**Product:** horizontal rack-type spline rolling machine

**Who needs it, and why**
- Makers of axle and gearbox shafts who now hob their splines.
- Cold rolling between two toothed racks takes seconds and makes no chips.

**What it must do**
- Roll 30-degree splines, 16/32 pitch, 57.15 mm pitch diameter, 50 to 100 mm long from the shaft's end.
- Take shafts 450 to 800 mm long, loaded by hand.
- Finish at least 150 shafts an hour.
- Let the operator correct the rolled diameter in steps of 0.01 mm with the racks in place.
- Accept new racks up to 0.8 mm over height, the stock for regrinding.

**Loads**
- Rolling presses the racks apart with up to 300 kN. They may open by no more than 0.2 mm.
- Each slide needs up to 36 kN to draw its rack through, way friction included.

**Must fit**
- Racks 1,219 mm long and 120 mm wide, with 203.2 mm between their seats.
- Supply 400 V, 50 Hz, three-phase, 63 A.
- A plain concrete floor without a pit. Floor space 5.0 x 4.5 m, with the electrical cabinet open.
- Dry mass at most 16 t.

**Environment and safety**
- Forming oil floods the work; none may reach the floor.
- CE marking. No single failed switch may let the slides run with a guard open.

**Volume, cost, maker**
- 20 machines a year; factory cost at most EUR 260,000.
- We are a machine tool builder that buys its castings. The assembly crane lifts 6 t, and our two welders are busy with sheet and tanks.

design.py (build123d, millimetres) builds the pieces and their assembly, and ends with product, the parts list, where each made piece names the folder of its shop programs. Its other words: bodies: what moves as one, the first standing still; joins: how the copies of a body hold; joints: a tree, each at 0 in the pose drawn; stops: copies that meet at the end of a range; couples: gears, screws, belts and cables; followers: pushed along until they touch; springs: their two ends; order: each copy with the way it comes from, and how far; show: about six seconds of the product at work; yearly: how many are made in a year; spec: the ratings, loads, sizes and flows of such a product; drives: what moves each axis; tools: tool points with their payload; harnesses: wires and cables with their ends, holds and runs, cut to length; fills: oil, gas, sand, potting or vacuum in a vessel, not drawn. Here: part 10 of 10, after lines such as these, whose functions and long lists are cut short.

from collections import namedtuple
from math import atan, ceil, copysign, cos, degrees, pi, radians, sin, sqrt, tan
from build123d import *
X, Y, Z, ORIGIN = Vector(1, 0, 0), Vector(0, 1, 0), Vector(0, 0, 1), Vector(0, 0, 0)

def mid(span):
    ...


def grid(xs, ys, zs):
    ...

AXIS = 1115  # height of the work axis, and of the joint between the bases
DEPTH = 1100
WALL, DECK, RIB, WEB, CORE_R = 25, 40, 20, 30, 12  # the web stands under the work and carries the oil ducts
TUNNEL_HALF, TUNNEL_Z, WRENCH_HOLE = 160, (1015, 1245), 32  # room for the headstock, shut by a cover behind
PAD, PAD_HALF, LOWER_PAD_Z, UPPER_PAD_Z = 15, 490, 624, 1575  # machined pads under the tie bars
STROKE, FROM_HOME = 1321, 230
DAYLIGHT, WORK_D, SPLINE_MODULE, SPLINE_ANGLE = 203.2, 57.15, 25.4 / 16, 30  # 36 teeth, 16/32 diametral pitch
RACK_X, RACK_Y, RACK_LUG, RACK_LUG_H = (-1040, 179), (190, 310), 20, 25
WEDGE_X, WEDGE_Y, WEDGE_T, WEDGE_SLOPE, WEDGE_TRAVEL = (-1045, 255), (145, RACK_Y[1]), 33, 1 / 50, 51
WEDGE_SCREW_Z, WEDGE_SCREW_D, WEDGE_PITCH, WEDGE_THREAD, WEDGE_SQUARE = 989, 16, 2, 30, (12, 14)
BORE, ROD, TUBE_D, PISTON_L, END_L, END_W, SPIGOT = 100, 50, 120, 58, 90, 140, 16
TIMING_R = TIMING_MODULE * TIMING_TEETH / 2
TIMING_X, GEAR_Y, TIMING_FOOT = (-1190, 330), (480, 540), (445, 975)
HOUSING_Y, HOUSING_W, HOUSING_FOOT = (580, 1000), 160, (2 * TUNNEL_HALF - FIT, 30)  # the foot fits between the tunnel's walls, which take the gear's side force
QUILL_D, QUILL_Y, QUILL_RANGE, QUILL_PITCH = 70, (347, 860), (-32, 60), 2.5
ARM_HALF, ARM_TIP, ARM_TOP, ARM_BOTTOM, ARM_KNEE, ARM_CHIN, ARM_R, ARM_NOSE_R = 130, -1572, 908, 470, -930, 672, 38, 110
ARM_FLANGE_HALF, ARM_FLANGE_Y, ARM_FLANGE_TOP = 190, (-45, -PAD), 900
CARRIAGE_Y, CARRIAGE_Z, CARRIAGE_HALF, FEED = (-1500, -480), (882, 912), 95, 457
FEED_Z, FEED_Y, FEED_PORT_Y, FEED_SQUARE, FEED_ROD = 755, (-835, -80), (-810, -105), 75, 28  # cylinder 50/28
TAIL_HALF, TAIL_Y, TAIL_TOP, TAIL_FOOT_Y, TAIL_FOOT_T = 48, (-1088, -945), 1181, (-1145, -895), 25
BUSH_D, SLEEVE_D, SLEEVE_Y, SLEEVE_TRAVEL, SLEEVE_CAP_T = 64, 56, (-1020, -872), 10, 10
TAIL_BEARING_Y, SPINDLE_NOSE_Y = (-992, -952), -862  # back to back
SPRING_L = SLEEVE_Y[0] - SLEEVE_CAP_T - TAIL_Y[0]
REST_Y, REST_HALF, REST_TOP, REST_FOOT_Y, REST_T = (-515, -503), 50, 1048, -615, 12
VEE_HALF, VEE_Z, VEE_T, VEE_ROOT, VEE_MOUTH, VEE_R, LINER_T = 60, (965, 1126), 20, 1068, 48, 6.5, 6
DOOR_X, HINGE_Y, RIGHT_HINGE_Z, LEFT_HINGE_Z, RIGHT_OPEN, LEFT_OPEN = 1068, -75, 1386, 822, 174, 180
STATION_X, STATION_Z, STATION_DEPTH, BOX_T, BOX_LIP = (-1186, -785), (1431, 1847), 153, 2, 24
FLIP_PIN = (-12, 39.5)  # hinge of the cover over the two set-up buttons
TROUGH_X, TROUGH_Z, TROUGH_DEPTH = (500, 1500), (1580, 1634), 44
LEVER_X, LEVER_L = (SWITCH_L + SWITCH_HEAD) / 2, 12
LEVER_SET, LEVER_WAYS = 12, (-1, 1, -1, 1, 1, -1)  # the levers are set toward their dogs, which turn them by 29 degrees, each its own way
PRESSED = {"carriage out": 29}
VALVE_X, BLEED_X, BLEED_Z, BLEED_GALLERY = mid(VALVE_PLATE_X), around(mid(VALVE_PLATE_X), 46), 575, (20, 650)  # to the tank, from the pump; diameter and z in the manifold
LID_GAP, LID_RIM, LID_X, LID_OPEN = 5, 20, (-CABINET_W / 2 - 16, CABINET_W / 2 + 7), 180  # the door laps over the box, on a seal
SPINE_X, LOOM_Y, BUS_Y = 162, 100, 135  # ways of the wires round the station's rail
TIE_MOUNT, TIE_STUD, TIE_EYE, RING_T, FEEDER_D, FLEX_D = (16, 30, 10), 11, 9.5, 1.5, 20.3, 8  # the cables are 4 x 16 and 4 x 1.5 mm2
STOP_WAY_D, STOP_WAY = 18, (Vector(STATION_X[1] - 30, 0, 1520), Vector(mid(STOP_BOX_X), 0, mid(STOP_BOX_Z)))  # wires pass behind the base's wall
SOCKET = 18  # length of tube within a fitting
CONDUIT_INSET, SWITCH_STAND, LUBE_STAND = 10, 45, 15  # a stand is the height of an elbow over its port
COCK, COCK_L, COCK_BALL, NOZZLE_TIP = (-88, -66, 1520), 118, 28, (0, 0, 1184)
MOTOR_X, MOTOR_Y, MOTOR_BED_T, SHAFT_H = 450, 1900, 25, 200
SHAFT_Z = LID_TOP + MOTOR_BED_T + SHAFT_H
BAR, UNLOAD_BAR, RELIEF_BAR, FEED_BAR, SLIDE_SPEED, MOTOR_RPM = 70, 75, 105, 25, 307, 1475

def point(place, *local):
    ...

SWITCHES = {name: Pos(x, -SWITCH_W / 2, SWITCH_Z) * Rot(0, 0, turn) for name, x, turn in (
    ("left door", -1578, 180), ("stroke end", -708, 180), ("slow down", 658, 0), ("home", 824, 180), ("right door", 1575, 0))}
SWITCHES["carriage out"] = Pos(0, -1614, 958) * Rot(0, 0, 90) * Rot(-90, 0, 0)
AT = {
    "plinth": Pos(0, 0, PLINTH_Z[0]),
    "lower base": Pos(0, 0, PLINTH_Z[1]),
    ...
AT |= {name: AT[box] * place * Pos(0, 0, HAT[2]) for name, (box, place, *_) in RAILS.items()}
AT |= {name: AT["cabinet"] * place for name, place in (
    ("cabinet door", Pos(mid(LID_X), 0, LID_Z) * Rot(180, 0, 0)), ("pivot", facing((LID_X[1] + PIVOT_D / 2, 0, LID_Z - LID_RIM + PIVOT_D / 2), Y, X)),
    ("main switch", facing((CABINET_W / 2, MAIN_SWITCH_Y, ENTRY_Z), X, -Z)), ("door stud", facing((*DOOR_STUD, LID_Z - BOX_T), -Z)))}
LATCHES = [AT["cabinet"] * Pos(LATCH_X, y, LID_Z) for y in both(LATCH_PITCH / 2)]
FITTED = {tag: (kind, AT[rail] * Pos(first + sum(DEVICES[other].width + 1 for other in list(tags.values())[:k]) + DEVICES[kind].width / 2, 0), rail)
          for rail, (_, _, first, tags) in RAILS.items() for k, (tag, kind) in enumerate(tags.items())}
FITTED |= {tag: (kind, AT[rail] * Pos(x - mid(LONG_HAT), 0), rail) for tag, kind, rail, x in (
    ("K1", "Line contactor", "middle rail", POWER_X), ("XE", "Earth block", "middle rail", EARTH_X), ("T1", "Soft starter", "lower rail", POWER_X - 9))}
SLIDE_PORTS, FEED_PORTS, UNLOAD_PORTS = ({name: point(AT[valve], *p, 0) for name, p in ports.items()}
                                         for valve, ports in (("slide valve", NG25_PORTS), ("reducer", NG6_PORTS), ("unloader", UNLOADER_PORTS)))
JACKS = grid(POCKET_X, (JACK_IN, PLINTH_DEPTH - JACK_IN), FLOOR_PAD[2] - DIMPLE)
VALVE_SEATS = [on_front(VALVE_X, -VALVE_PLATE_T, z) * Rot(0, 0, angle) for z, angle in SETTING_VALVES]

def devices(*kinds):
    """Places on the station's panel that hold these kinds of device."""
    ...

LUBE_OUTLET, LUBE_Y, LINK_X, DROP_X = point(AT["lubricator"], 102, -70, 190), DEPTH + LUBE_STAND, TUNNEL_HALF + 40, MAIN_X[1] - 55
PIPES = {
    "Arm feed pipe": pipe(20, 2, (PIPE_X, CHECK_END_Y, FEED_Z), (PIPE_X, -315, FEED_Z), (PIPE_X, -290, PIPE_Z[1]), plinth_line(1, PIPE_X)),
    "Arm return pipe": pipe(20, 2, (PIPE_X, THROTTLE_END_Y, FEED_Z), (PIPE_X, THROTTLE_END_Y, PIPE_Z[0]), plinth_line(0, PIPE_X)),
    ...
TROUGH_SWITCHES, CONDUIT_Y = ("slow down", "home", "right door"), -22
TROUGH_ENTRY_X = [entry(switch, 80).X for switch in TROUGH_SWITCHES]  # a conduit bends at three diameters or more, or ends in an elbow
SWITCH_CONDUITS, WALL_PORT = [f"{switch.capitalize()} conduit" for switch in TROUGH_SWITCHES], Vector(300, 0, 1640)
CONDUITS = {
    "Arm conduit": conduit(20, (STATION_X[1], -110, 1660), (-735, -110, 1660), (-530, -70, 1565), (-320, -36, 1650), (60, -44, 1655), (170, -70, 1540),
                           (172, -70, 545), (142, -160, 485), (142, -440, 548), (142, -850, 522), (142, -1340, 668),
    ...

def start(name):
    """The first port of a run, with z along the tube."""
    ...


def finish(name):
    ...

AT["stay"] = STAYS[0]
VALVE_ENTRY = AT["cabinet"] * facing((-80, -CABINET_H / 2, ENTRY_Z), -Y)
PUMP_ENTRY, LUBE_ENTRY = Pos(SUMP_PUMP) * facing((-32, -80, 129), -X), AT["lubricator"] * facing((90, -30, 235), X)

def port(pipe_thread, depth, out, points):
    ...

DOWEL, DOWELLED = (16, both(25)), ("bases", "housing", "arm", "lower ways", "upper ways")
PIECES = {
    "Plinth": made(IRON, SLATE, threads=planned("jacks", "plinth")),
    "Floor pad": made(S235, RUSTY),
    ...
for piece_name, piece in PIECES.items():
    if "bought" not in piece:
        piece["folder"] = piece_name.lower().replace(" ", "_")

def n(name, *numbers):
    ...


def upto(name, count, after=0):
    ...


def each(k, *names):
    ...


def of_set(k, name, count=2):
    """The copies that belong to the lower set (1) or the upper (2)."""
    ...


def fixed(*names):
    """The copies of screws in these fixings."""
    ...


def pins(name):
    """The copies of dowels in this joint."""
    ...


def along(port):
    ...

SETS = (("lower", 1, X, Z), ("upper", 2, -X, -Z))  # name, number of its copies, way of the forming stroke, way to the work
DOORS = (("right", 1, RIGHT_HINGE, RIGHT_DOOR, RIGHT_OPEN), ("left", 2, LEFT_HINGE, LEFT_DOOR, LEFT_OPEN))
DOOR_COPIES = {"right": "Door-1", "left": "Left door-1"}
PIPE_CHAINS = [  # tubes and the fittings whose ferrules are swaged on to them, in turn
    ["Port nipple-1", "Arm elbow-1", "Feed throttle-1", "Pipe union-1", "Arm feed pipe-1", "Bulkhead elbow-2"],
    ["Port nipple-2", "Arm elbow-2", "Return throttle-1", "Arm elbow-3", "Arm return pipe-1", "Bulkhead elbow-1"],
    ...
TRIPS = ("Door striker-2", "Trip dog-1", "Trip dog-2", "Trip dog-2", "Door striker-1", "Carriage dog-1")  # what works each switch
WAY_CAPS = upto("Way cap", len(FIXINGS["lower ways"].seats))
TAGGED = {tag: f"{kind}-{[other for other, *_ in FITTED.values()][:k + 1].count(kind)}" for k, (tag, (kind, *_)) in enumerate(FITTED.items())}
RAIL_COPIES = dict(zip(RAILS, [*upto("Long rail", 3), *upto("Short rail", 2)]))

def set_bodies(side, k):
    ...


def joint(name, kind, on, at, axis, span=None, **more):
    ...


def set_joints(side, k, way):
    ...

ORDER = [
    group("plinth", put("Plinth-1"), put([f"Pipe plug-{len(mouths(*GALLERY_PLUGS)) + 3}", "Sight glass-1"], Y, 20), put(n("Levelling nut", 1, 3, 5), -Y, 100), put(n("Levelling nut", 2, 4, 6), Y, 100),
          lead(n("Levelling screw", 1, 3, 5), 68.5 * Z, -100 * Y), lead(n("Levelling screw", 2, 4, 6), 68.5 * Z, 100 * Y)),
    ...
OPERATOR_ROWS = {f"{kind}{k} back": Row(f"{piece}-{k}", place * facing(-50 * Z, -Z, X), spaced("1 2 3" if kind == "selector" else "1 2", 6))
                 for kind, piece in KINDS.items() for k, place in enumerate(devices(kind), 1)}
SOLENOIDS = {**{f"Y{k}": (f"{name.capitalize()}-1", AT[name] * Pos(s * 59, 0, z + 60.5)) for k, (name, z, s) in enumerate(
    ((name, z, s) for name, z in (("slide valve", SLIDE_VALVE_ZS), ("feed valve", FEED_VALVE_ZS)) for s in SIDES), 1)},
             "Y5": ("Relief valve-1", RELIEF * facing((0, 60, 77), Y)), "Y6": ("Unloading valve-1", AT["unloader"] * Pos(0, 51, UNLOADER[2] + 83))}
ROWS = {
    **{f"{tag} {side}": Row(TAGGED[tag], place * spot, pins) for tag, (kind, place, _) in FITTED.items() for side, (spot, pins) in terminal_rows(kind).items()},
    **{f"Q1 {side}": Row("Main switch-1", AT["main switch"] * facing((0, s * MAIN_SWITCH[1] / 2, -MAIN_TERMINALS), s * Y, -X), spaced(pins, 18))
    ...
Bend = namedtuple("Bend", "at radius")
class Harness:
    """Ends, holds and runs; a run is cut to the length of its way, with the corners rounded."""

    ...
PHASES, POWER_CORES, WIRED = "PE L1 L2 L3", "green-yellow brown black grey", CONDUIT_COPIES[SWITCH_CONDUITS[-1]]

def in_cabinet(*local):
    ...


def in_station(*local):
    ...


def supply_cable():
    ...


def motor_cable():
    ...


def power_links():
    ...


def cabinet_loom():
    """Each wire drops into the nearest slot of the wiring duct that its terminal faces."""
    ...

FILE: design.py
def valve_cables():
    h, outlet = Harness("Valve and pump cables", WIRED), VALVE_ENTRY
    fork, (x, y, _) = h.hold(point(outlet, 0, 0, -45), Z), outlet.position
    foot, split = h.tie("sump 1", 25), h.tie("sump 3", 23)
    h.run(70, fork, h.gland(40, 1, outlet), (x, y, h.spots[foot].Z), foot, (-420, y, h.spots[foot].Z), (-420, DEPTH + 20, 640), h.tie("sump 2", 23), split, cover="spiral")
    ties = [h.tie(f"valves {k}", d) for k, d in enumerate((20, 19, 19, 17, 14, 12, 8), 1)]
    h.run(55, split, h.spots[split] + 100 * Z, *ties[:2], (TUNNEL_HALF + 40, DEPTH + 36, 950), ties[2], h.spots[ties[2]] + 60 * X, h.spots[ties[3]] - 60 * X,
          *ties[3:], cover="spiral")
    coils = [(tag, tie, "X2", 2 * k + 1, f"{tag} 0V", 1.3 if k < 4 else 0.5) for k, (tag, tie) in enumerate(zip(SOLENOIDS, (3, 3, 5, 5, 6, 4)))]
    for tag, tie, strip, pin, nets, amps in (*coils, ("B2", 0, "X3", 7, "+24V LEVEL", 0.1)):
        first, last = h.end(f"{strip} bottom", f"{pin}b {pin + 1}b"), h.end(f"{tag} plug")
        h.run(40, first, h.before(first, 40), h.spots[fork] + 30 * Z, fork)
        h.run(40, ties[tie], h.spots[ties[tie]] + 25 * X, (h.spots[last].X, h.spots[last].Y, h.spots[ties[tie]].Z), last)
        h.cable("2x0.75 cable", 5.6, first, last, nets, "brown blue", amps)
    first, last, post = h.end("X3 bottom", "10b 11b"), h.end("B3 lead"), h.tie("door 1", 5.6)
    (x, y, _), (_, _, top), low = h.spots[post], h.spots[ties[2]], BLEED_Z + 17
    on_pipe = [h.hold(at, Y, tie="Bleed return pipe-1") for at in grid(BLEED_X[0], (980, 760), BLEED_Z + (PIPES["Bleed return pipe"].d + 5.6) / 2)]
    h.run(40, first, h.before(first, 40), h.spots[fork] + 30 * Z, fork)
    h.run(40, ties[2], (x, y, top), post)
    h.dress(35, post, (x, y, low), (mid(BLEED_X) - 80, y + 22, low), *grid(mid(BLEED_X), (y + 22, 1060), low), (BLEED_X[0], 1010, h.spots[on_pipe[0]].Z),
            *on_pipe, h.spots[on_pipe[1]] - 30 * Y, *grid(mid(BLEED_X), (680, 80), low),  # through the lower base, over the bleed pipes
            *grid(h.spots[last].X, 80, (low + 110, h.spots[last].Z)), last)
    h.cable("2x0.75 cable", 5.6, first, last, "DOOR2 S22", "brown blue", 0.1)
    for k, (tag, pins, entry, way, nets, colours) in enumerate((
            ("M2", "13b 14b 15b 16b", PUMP_ENTRY, [foot, h.spots[foot] + 60 * X], "PE 2U 2V 2W", POWER_CORES),
            ("M3", "1b 2b 3b 4b", LUBE_ENTRY, [split, *(h.tie(f"lube {k}", FLEX_D) for k in (1, 2)), (-420, DEPTH + 14, 1760),
                                               h.tie("lube 3", FLEX_D), (DROP_X, LUBE_Y + 12, 1760), h.tie("lube 4", FLEX_D), (175, DEPTH + 14, 1760)], "LUBE 0V +24V OILED", "black blue brown grey")), 1):
        first, last = h.end("X3 bottom", pins), h.end(f"{tag} box")
        h.run(40, first, h.before(first, 40), h.spots[fork] + 30 * Z, fork)
        h.run(60, *way, point(entry, 0, 0, 55), h.gland(16, k, entry), last)
        h.cable("4x1.5 cable 600 V", FLEX_D, first, last, nets, colours, 1.3)
    return h


def through(*conduits):
    """The middle of these conduits and of their glands."""
    return [bend for name in conduits for run in [CONDUITS[name]] for bend in (
        Bend(point(start(name), 0, 0, run.inset + SOCKET + 2), 0), *(Bend(corner, run.radius) for corner in run.path[1:-1]),
        Bend(point(finish(name), 0, 0, run.inset + SOCKET + 2), 0))]


def control_loom():
    """From the cabinet through the main conduit into the station, and on through the conduits to the switches."""
    h, z = Harness("Control loom", WIRED), BOX_T + TIE_MOUNT[2] + 6
    h.wire("1 mm2 blue", 1.3, "+24V X1.1b X5.1a", "0V X1.2b X5.9a")
    h.wire("0.75 mm2 blue", 0.6, "+24V X5.2a A2.L", "0V X5.10a A2.M", "+24V X5.3a A3.L", "0V X5.11a A3.M", "0V X5.12a A4.M")
    h.wire("0.75 mm2 blue", 0.1, "S11 X1.3b X4.1a", "S11 X4.1b S0.11", "STOP1 S0.12 X4.2b", "STOP1 X4.2a S1.13", "DOOR1 S1.14 X4.3b",
           "DOOR1 X4.3a S5.13", "S12 S5.14 X4.4b", "S12 X4.4a X1.4b")  # first channel: the stop button and the doors' roller switches
    h.wire("0.75 mm2 blue", 0.1, "S21 X1.5b X4.5a", "S21 X4.5b S0.21", "STOP2 S0.22 X4.6b", "STOP2 X4.6a B4.1", "DOOR2 B4.2 X4.7b",
           "DOOR2 X4.7a X1.6b")  # second channel: the stop button and the left door's coded sensor; the right door's follows from X3
    h.wire("0.75 mm2 blue", 0.1, *(net for k, tag in enumerate(("S2", "S3", "S4", "S6")) for net in (f"+24V X5.{k + 1}b {tag}.13", f"{tag} {tag}.14 A4.I{k}")),
           "+24V X5.5b B1.1", "0V X5.9b B1.3", "B1 B1.4 A4.I4", "+24V X5.6b XS.1", "0V X5.10b XS.3", "XS XS.2 A4.I5")

    corner, knee, hub = PIPES["Main conduit"].path
    strip, split, inlet = h.end("X1 bottom", " ".join(h.wired("X1 bottom"))), h.hold(hub - 60 * Z, Z), h.hold(corner - 70 * Z, Z)
    h.dress(25, split, hub - 95 * Z, in_cabinet(-355, 240, 34), h.tie("cabinet 1", 8), h.tie("cabinet 2", 8), in_cabinet(-355, -290, 34), h.before(strip, 75), strip)
    h.dress(30, split, Bend(knee, PIPES["Main conduit"].radius), corner, inlet, within="Main conduit-1")
    plug, coupler = h.end("A1 bus"), h.end("A2 bus")
    h.run(60, split, in_cabinet(-350, 200, 150), h.before(plug, 80), plug)
    h.run(45, inlet, in_station(165, BUS_Y, 70), in_station(105, BUS_Y, 15), h.tie("station 4", 6), h.tie("station 5", 6), h.before(coupler, BUS_Y - 72), coupler)
    h.cable("Cat6 patch cable", 5.6, plug, coupler)

    upper, lower = h.tie("station 2", 12), h.tie("station 1", 12)
    head, foot = (h.hold(in_station(SPINE_X - 25, s * LOOM_Y, z), X) for s in (1, -1))
    hip, middle, shoulder = (h.hold(in_station(SPINE_X, y, z), Z) for y in (-80, -8, 45))
    h.dress(20, inlet, in_station(165.5, 150, 75), in_station(SPINE_X, LOOM_Y, z), head)
    h.dress(20, head, in_station(SPINE_X, LOOM_Y, z), upper, shoulder, middle, lower, hip, in_station(SPINE_X, -LOOM_Y, z), foot)
    for last, y, rows in ((head, LOOM_Y, ("X5 top", "X4 top", "A4 top", "A3 top", "A2 top")), (foot, -LOOM_Y, ("X5 bottom", "X4 bottom"))):
        for terminals in rows:
            end = h.end(terminals, " ".join(h.wired(terminals)))
            x = h.spots[end].X - mid(STATION_X)
            fork = h.hold(in_station(x + 25, y, z), X)
            h.dress(20, last, fork)
            h.dress(20, fork, in_station(x, y, z), h.before(end, 15), end)
            last = fork

    def port(name):
        """Where the wires of a conduit in the station's side turn down to the spine."""
        return Vector(mid(STATION_X) + SPINE_X, *tuple(CONDUITS[name].path[0])[1:])

    left, (wall, sensor) = CONDUITS["Left door conduit"].path[-1], (WALL_PORT, start("Sensor conduit").position)
    h.dress(18, last, h.spots[last] - 25 * X, in_station(-20, -170, 16), h.tie("station 3", 8))
    h.dress(18, h.tie("station 3", 8), left + 38 * Z, *through("Left door conduit")[::-1], h.end("S1 box"), within="Left door conduit-1")
    h.dress(10, shoulder, in_station(SPINE_X, 21, z), port("Arm conduit"), *through("Arm conduit"), CONDUITS["Arm conduit"].path[-1], h.end("S6 box"), within="Arm conduit-1")
    flange, lead = finish("Sensor conduit").position - 24 * Z, h.end("B1 box")
    behind, tie, over = h.hold(Vector(ARM_HALF - 10, -PAD / 2, flange.Z), X), h.tie("arm 1", 6), ARM_FLANGE_TOP + 13
    h.dress(10, shoulder, in_station(SPINE_X, 23, z), port("Wall conduit"), *through("Wall conduit"), wall - SWITCH_STAND * Y, wall + 55 * Y, sensor + (55 + PAD) * Y,
            *through("Sensor conduit"), flange, (flange.X, -PAD / 2, flange.Z), behind)
    h.dress(16, behind, *grid(h.spots[lead].X, -PAD / 2, (flange.Z, over)), (h.spots[lead].X, -70, over), h.spots[tie] + 40 * Y, tie,
            h.spots[tie] - 25 * Y, h.before(lead, 30), lead, cover="sleeve")
    socket = h.end("XS back")
    h.dress(14, head, in_station(SPINE_X - 4, LOOM_Y, z), h.before(socket, 22), socket)
    box, within, coded = h.hold(STOP_WAY[1], Y), [p + (WALL + 25) * Y for p in STOP_WAY], h.end("B4 lead")
    bay = h.hold(within[1] - 50 * X, X)
    h.dress(16, hip, h.spots[hip] - 12 * Z, STOP_WAY[0] - z * Y, within[0], bay, within[1], box)
    h.dress(16, bay, h.spots[bay] + 20 * X, h.before(coded, 55) + (-60, 0, 30), h.before(coded, 55), coded)
    h.run(16, box, h.end("S0 back"))
    h.dress(12, box, STOP_WAY[1] + CONDUIT_Y * Y, finish("Stroke end conduit").position + 15 * Z, *through("Stroke end conduit")[::-1],
            start("Stroke end conduit").position, h.end("S2 box"))
    forks = [h.hold(Vector(x - 22, CONDUIT_Y, mid(TROUGH_Z)), X) for x in TROUGH_ENTRY_X]
    h.dress(14, middle, port("Station conduit"), forks[0], within="Station conduit-1")
    h.dress(14, *forks, within="Wire trough-1")
    for k, (fork, name) in enumerate(zip(forks, SWITCH_CONDUITS), 3):
        h.dress(14, fork, h.spots[fork] + 22 * X, *through(name)[::-1], h.end(f"S{k} box"))
    return h


def panel_loom():
    """Laced on the back of the panel, row by row; a loop to its two plugs lets the panel be lifted off."""
    h, x, z = Harness("Panel loom", "Button guard-1"), -165, 86
    operators = sorted(OPERATOR_ROWS, key=lambda name: (-ROWS[name].place.position.Z, ROWS[name].place.position.X))
    lamps, switches = ([name.split()[0] for name in operators if name.startswith("lamp") == lit] for lit in (True, False))
    inputs = [f"{tag}.{pin}" for tag in switches for pin in list(ROWS[f"{tag} back"].pins)[1:]]
    h.wire("0.5 mm2 blue", 0.2, " ".join(("+24V A3I.16", *(f"{tag}.1" for tag in switches[::-1]))), " ".join(("0V A3Q.12", *(f"{tag}.2" for tag in lamps[::-1]))))
    h.wire("0.5 mm2 blue", 0.02, *(f"I{k} {terminal} A3I.{k}" for k, terminal in enumerate(inputs, 1)), *(f"Q{k} A3Q.{k} {tag}.1" for k, tag in enumerate(lamps, 1)))
    spine, lines = [], {}
    for end in map(h.end, operators):
        spot = point(AT["station"].inverse(), h.spots[end])
        lines.setdefault(round(spot.Y), []).append(h.hold(in_station(spot.X - 16, spot.Y, z), X))
        h.dress(9, lines[round(spot.Y)][-1], in_station(spot.X, spot.Y, z), end)
    for y, forks in lines.items():
        spine.append(h.hold(in_station(x, y - 20, z), Z))
        h.dress(12, spine[-1], in_station(x, y, z), *forks, cover="ties")
    y, face = -166, STATION_DEPTH - 6
    anchor, fork = h.hold(in_station(-60, y, face), X, by="tape", on="Station panel-1"), h.hold(in_station(-106, -105, 39.5), Z)
    h.dress(16, *spine, in_station(x, y - 4, z), in_station(-95, y, face), anchor, cover="ties")
    h.run(40, anchor, in_station(30, y, face), in_station(30, y, 45), in_station(-106, y, 39.5), fork, cover="spiral")
    for plug in ("A3I plug", "A3Q plug"):
        h.run(20, fork, h.spots[fork] + 12 * Z, h.before(h.end(plug), 12), plug)
    return h


def flow(line, bar, bore, end=start, out=None, **valve):
    """Oil between one end of that pipe and a point further on."""
    return {"of": "mineral oil", "bar": bar, "bore": bore, "in": list(point(end(line), 0, 0, 5)), "out": list(out), **valve}


PULL_AREA, FEED_AREA = pi / 4 * (BORE ** 2 - ROD ** 2), pi / 4 * (50 ** 2 - FEED_ROD ** 2)
MOTOR_TORQUE = 30000 / (MOTOR_RPM * pi / 30)

product = {
    "name": "Spline rolling machine",
    "yearly": 20,
    "pieces": PIECES,
    "bodies": {
        "frame": ["Plinth-1"],
        **set_bodies("lower", 1),
        **set_bodies("upper", 2),
        "timing gear": ["Timing gear-1", "Gear bearing outer ring-1", *upto("Gear snap ring", 2)],
        "quill": ["Quill-1", "Head centre-1", "Quill nut-1", *fixed("quill nut")],
        "quill screw": ["Quill screw-1", "Clamp ring-1", "Set screw M6x10-1", "Thrust shaft washer-1"],
        "carriage": [*each(1, "Carriage", "Feed lug", "Feed rod", "Feed rod nut", "Carriage dog", "Sensor flag", "Tailstock", "Tail bushing", "Tail cap", "Nose cap", "Tail spring",
                           "Grease elbow", "Sleeve key", "Sleeve wiper", "Rest bracket", "Rest foot", "Rest gusset", "Rest vee", "Vee liner"),
                     *upto("T-nut", 7), *upto("Washer M10", 4), *upto("Tailstock dowel", 2), *upto("Carriage wiper", 4),
                     *fixed("feed lug", "carriage wipers", "tailstock", "rest", "trip", "flag", "vee", "liner", "tail cap", "tail top", "nose cap")],
        "tail sleeve": ["Tail sleeve-1", "Sleeve cap-1", "Sleeve nut-1", "Spindle seal-1", "Outer spacer-1", *upto("Tail bearing outer ring", 2)],
        "tail spindle": ["Tail spindle-1", "Tail centre-1", "Spindle spacer-1", "Spindle nut-1", *upto("Tail bearing inner ring", 2)],
        **{f"{side} door": [*each(k, "Door striker", "Catch plate", "Door actuator", "Moving hinge leaf", "Door handle", "Door magnet", "Edge buffer"), DOOR_COPIES[side],
                            *of_set(k, "Moving friction leaf"), *fixed(f"{side} handle", f"{side} magnet")]
           for side, k, *_ in DOORS},
        **{f"setting lever {k}": [f"Setting lever-{k}"] for k in (1, 2)},
        **{f"{name} switch": [f"Switch lever-{k}"] for k, name in enumerate(SWITCHES, 1)},
        "button guard": ["Button guard-1"],
        "cabinet door": [*each(1, "Cabinet door", "Door seal", "Earth stud", "Nut M8"), "Toothed washer M8-2", *(copy for k in (1, 2) for copy in each(k, "Moving hinge half", "Latch housing", "Latch nut"))],
        **{f"latch {k}": [f"Latch cam-{k}"] for k in (1, 2)},
        "main switch": ["Switch handle-1"],
        "oil cock": ["Cock lever-1"],
        "pump": ["Motor shaft-1", "Coupling-1", "Pump shaft-1", *n("Set screw M8x25", 3, 4)],
    },
    "joins": [
        *([a, b, "crimp"] for chain in PIPE_CHAINS for a, b in zip(chain, chain[1:])),  # cutting rings and glands, which grip the tube and can be undone
        *([*each(k, "Levelling screw", "Floor pad"), "rests"] for k in range(1, len(JACKS) + 1)),
        *([f"Ledge-{k}", f"End cover-{k}", "weld"] for k in (1, 2)),
        *([bracket, f"Shelf-{k}", "weld"] for k in (1, 2) for bracket in upto("Shelf bracket", 3, 3 * k - 3)),
        *([f"Tank end-{k}", other, "weld"] for k in (1, 2) for other in ("Tank shell-1", "Tank lid-1")),
        *([*each(k, "Tank foot", "Tank end"), "weld"] for k in (1, 2)),
        ["Tank lid-1", "Tank shell-1", "weld"], ["Tank baffle-1", "Tank shell-1", "weld"], ["Motor bed-1", "Tank lid-1", "weld"], ["Pump bracket-1", "Pump bracket foot-1", "weld"],
        *([rib, plate, "weld"] for rib in upto("Pump bracket rib", 2) for plate in ("Pump bracket-1", "Pump bracket foot-1")),
        *([*each(k, "Fixed hinge leaf", "Door rail"), "weld"] for k in (1, 2)), *([f"Edge buffer-{k}", DOOR_COPIES[side], "glue"] for side, k, *_ in DOORS),
        *([copy, DOOR_COPIES[side], "weld"] for side, k, *_ in DOORS for copy in each(k, "Moving hinge leaf", "Door striker", "Catch plate")),
        *([leaf, copy, "weld"] for side, k, *_ in DOORS for name, copy in (("Fixed", f"Door rail-{k}"), ("Moving", DOOR_COPIES[side])) for leaf in of_set(k, f"{name} friction leaf")),
        *([f"Dial pin-{k}", f"Wedge dial-{k}", "press"] for k in (1, 2)),
        ["Gear bearing outer ring-1", "Timing gear-1", "press"], *([ring, "Gear bearing outer ring-1", "snap"] for ring in upto("Gear snap ring", 2)),
        ["Thrust shaft washer-1", "Quill screw-1", "press"],
        *([blank, "Station panel-1", "snap"] for blank in upto("Blanking plug", len(devices("blank")))),
        ["Head centre-1", "Quill-1", "press"], ["Tail centre-1", "Tail spindle-1", "press"],  # self-holding tapers, freed by a drift
        ["Tail bushing-1", "Tailstock-1", "press"], ["Screw bush-1", "Headstock cap-1", "press"], ["Spindle seal-1", "Tail sleeve-1", "press"],
        *([pin, "Upper base-1" if name == "upper ways" else "Lower base-1", "press"] for name in DOWELLED for pin in pins(name)),
        *([pin, "Tailstock-1", "press"] for pin in upto("Tailstock dowel", 2)),
        *([copy, f"{side} gutter-1", "weld"] for k, side in enumerate(("Right", "Left"), 1) for copy in (*of_set(k, "Gutter end"), f"Gutter spout-{k}")),
        *([copy, ("Way-3", "Way-1")[k % 2], "glue"] for k, copy in enumerate(WAY_CAPS)),
        ["Rest bracket-1", "Rest foot-1", "weld"], ["Rest gusset-1", "Rest foot-1", "weld"], ["Rest gusset-1", "Rest bracket-1", "weld"],
        *([copy, "Cabinet-1", "weld"] for copy in ("Cabinet side-1", "Cabinet switch side-1", *upto("Plate boss", 4))), ["Door seal-1", "Cabinet door-1", "glue"],
        *(["Cabinet frame-1", copy, "weld"] for copy in each(1, "Cabinet", "Cabinet side", "Cabinet switch side")),
        *([*each(k, "Hinge pin", "Fixed hinge half"), "press"] for k in (1, 2)),
        *([copy, "Cabinet switch side-1", "weld"] for copy in upto("Fixed hinge half", 2)), *([copy, "Cabinet door-1", "weld"] for copy in ("Earth stud-1", *upto("Moving hinge half", 2))),
        *([TAGGED[tag], RAIL_COPIES[rail], "snap"] for tag, (*_, rail) in FITTED.items()),
        *([cover, duct, "snap"] for cover, duct in zip(upto("Duct cover", 4), (*upto("Wiring duct", 3), "Riser duct-1"))),
        *([nut, "Tank shell-1", "weld"] for nut in upto("Gauge boss", 2)), ["Suction grommet-1", "Tank lid-1", "snap"],
        *([nut, "Station box-1", "press"] for nut in upto("Clinch nut M5", 4)), *([nut, "Station panel-1", "press"] for nut in n("Clinch nut M5", 5, 6)),
    ],
    "joints": [
        *(j for side, k, way, _ in SETS for j in set_joints(side, k, way)),
        joint("timing gear", "hinge", "frame", (0, mid(GEAR_Y), AXIS), -Y),
        joint("quill screw", "hinge", "frame", (0, HOUSING_Y[1], AXIS), -Y, [360 * y / QUILL_PITCH for y in QUILL_RANGE]),
        joint("quill", "slide", "frame", (0, mid(HOUSING_Y), AXIS), Y, QUILL_RANGE),
        joint("carriage", "slide", "frame", (0, mid(CARRIAGE_Y), CARRIAGE_Z[0]), Y, (0, FEED)),
        joint("tail sleeve", "slide", "carriage", (0, mid(SLEEVE_Y), AXIS), -Y, (0, SLEEVE_TRAVEL)),
        joint("tail spindle", "hinge", "tail sleeve", (0, mid(TAIL_BEARING_Y), AXIS), -Y),
        *(joint(f"{side} door", "hinge", "frame", hinge.position, Plane(hinge).x_dir, (0, angle), holds_by=each(2 * k, "Fixed friction leaf", "Moving friction leaf"))
          for side, k, hinge, _, angle in DOORS),
        *(joint(f"setting lever {k}", "hinge", "frame", seat.position, -Y, (-45, 45), holds_by=each(k, "Setting valve", "Setting lever"))
          for k, seat in enumerate(VALVE_SEATS, 1)),
        *(joint(f"{name} switch", "hinge", "frame", point(place, LEVER_X, 0, -18), turn * along(place), [angle - PRESSED.get(name, 0) for angle in (0, 40)])
          for (name, place), turn in zip(SWITCHES.items(), LEVER_WAYS)),
        joint("button guard", "hinge", "frame", point(AT["button guard"], 0, *FLIP_PIN), -X, (0, 100), holds_by="hand"),
        joint("cabinet door", "hinge", "frame", AT["pivot"].position, Z, (0, LID_OPEN), after={"latch 1": 90, "latch 2": 90}, holds_by="hand"),
        *(joint(f"latch {k}", "hinge", "cabinet door", latch.position, Y, (0, 90), holds_by=each(k, "Latch housing", "Latch cam")) for k, latch in enumerate(LATCHES, 1)),
        joint("main switch", "hinge", "frame", AT["main switch"].position, -X, (0, 90), holds_by=["Main switch-1", "Switch handle-1"]),
        joint("oil cock", "hinge", "frame", Vector(COCK) + (25, 0, -79), -X, (0, 90), holds_by=["Oil cock-1", "Cock lever-1"]),
        joint("pump", "hinge", "frame", (MOTOR_X, MOTOR_Y, SHAFT_Z), X),
    ],
    "stops": [
        *({"joint": f"{side} slide", "at": at, "between": each(k, "Piston", end)} for side, k, *_ in SETS
          for at, end in ((-FROM_HOME, "Cylinder head"), (STROKE - FROM_HOME, "Cylinder cap"))),
        *({"joint": f"{side} wedge", "at": at, "between": each(k, "Wedge", other)} for side, k, *_ in SETS for at, other in ((0, "Rack seat"), (WEDGE_TRAVEL, "Wedge screw"))),
        *({"joint": "quill", "at": at, "between": ["Quill-1", "Quill key-1"]} for at in QUILL_RANGE),
        {"joint": "right door", "at": 0, "between": ["Door-1", "Door stop-1"]},
        {"joint": "left door", "at": 0, "between": ["Left door-1", "Door stop-2"]},
        *({"joint": f"{side} door", "at": shut, "between": each(k, "Door magnet", "End cover")} for side, k, *_, shut in DOORS),
        {"joint": "cabinet door", "at": LID_OPEN, "between": ["Cabinet door-1", "Cabinet door stop-1"]},
        {"joint": "carriage", "at": 0, "between": ["Feed lug-1", "Stop screw-1"]},
        {"joint": "carriage", "at": FEED, "between": ["Feed rod-1", "Feed cylinder-1"]},
        {"joint": "tail sleeve", "at": 0, "between": ["Sleeve nut-1", "Tail cap-1"]},
        {"joint": "tail sleeve", "at": SLEEVE_TRAVEL, "between": ["Sleeve cap-1", "Tail cap-1"]},
    ],
    "couples": [
        {"follows": "timing gear", "drive": "lower slide", "ratio": degrees(1 / TIMING_R), "between": ["Timing gear-1", "Timing rack-1"]},
        {"follows": "upper slide", "drive": "timing gear", "ratio": radians(TIMING_R), "between": ["Timing rack-2", "Timing gear-1"]},
        {"follows": "quill", "drive": "quill screw", "ratio": QUILL_PITCH / 360, "between": ["Quill nut-1", "Quill screw-1"]},
        *({"follows": f"{side} wedge", "drive": f"{side} wedge screw", "ratio": WEDGE_PITCH / 360, "between": each(k, "Wedge", "Wedge screw")} for side, k, *_ in SETS),
    ],
    "followers": [{"joint": f"{name} switch", "between": [f"Switch lever-{k}", trip], "toward": -1} for k, (name, trip) in enumerate(zip(SWITCHES, TRIPS), 1)],
    "springs": [{"copy": "Tail spring-1", "from": ["carriage", [0, TAIL_Y[0], AXIS]], "to": ["tail sleeve", [0, TAIL_Y[0] + SPRING_L, AXIS]]}],
    "drives": [
        *({"joint": f"{side} slide", "by": each(k, "Cylinder tube", "Piston rod"), "rated": round(PULL_AREA * BAR / 10), "peak": round(PULL_AREA * RELIEF_BAR / 10),
           "speed": SLIDE_SPEED, "brake": False} for side, k, *_ in SETS),
        {"joint": "carriage", "by": ["Feed cylinder-1", "Feed rod-1"], "rated": round(FEED_AREA * FEED_BAR / 10), "peak": round(FEED_AREA * FEED_BAR / 10), "speed": 200, "brake": False},
        {"joint": "pump", "by": ["Motor housing-1", "Motor shaft-1"], "rated": round(MOTOR_TORQUE), "peak": round(2.5 * MOTOR_TORQUE), "speed": 6 * MOTOR_RPM, "brake": False},
    ],
    "tools": [{"on": "Vee liner-1", "at": [0, REST_Y[1] + VEE_T / 2, AXIS], "payload_kg": 20}],
    "fills": [{"in": "Tank shell-1", "of": "mineral oil", "litres": 500}, {"in": "Plinth-1", "of": "mineral oil", "litres": 600}],
    "harnesses": [h.words() for h in (supply_cable(), motor_cable(), *power_links(), cabinet_loom(), valve_cables(), control_loom(), panel_loom())],

    "order": ORDER,
    "show": [
        {"move": {"lower slide": -FROM_HOME}, "seconds": 0.5},
        {"move": {"carriage": FEED}, "seconds": 0.9},
        {"move": {"lower slide": STROKE - FROM_HOME, "tail spindle": degrees(2 * STROKE / WORK_D), "pump": 3600}, "seconds": 2.4, "steady": True},
        {"move": {"carriage": 0}, "seconds": 0.8},
        {"move": {"lower slide": 0, "pump": 5400}, "seconds": 1},
        {"move": {"right door": RIGHT_OPEN, "left door": LEFT_OPEN}, "seconds": 0.7},
        {"move": {"right door": 0, "left door": 0}, "seconds": 0.7},
    ],
    "spec": {
        "grams": 13200000,
        "size": [4060, 3930, 2000],  # over hose, arm, hydraulic unit and the raised door
        "volts": 400,
        "watts": 30000,
        "mates": [["Quill-1", "MT4 socket"], ["Tail spindle-1", "MT2 socket"], ["Carriage-1", "T-slot 12"], ["Pump bracket-1", "SAE C mount"],
                  ["Manifold-1", "NG25 subplate"], ["Manifold-1", "NG6 subplate"], ["Oil cooler-1", "G1 port"], ["Station panel-1", "30 hole"], ["Valve plate-1", "cavity 10"]],
        "work": [{"drive": "lower slide", "by": "fluid", "out": "upper slide", "travel": STROKE, "newtons": 36000, "rated": round(PULL_AREA * BAR / 10)}],
        "flows": [flow("Sump pipe", 1, 6, out=Vector(NOZZLE_TIP) + 2 * Z, open={"oil cock": 0}, shut={"oil cock": 90}),
                  flow("Pressure hose", UNLOAD_BAR, 16, finish, UNLOAD_PORTS["in"] - 5 * Z), flow("Creep hose", RELIEF_BAR, 10, finish, SLIDE_PORTS["P"] - 5 * Z),
                  flow("Tank hose", 3, 16, finish, SLIDE_PORTS["T"] - 5 * Z),
                  *(flow(f"{side} {line} pipe", BAR, 16, finish, SLIDE_PORTS[port] - 5 * Z) for side in ("Lower", "Upper") for line, port in (("forming", "A"), ("return", "B")))],
        "loads": [*({"in": f"Cylinder tube-{k}", "bar": RELIEF_BAR} for k in (1, 2)),
                  *({"on": f"Forming rack-{k}", "newtons": 300000, "way": list(-up), "at": list(Vector(0, mid(RACK_Y), AXIS) - up * WORK_D / 2)} for _, k, _, up in SETS)],
    },
}
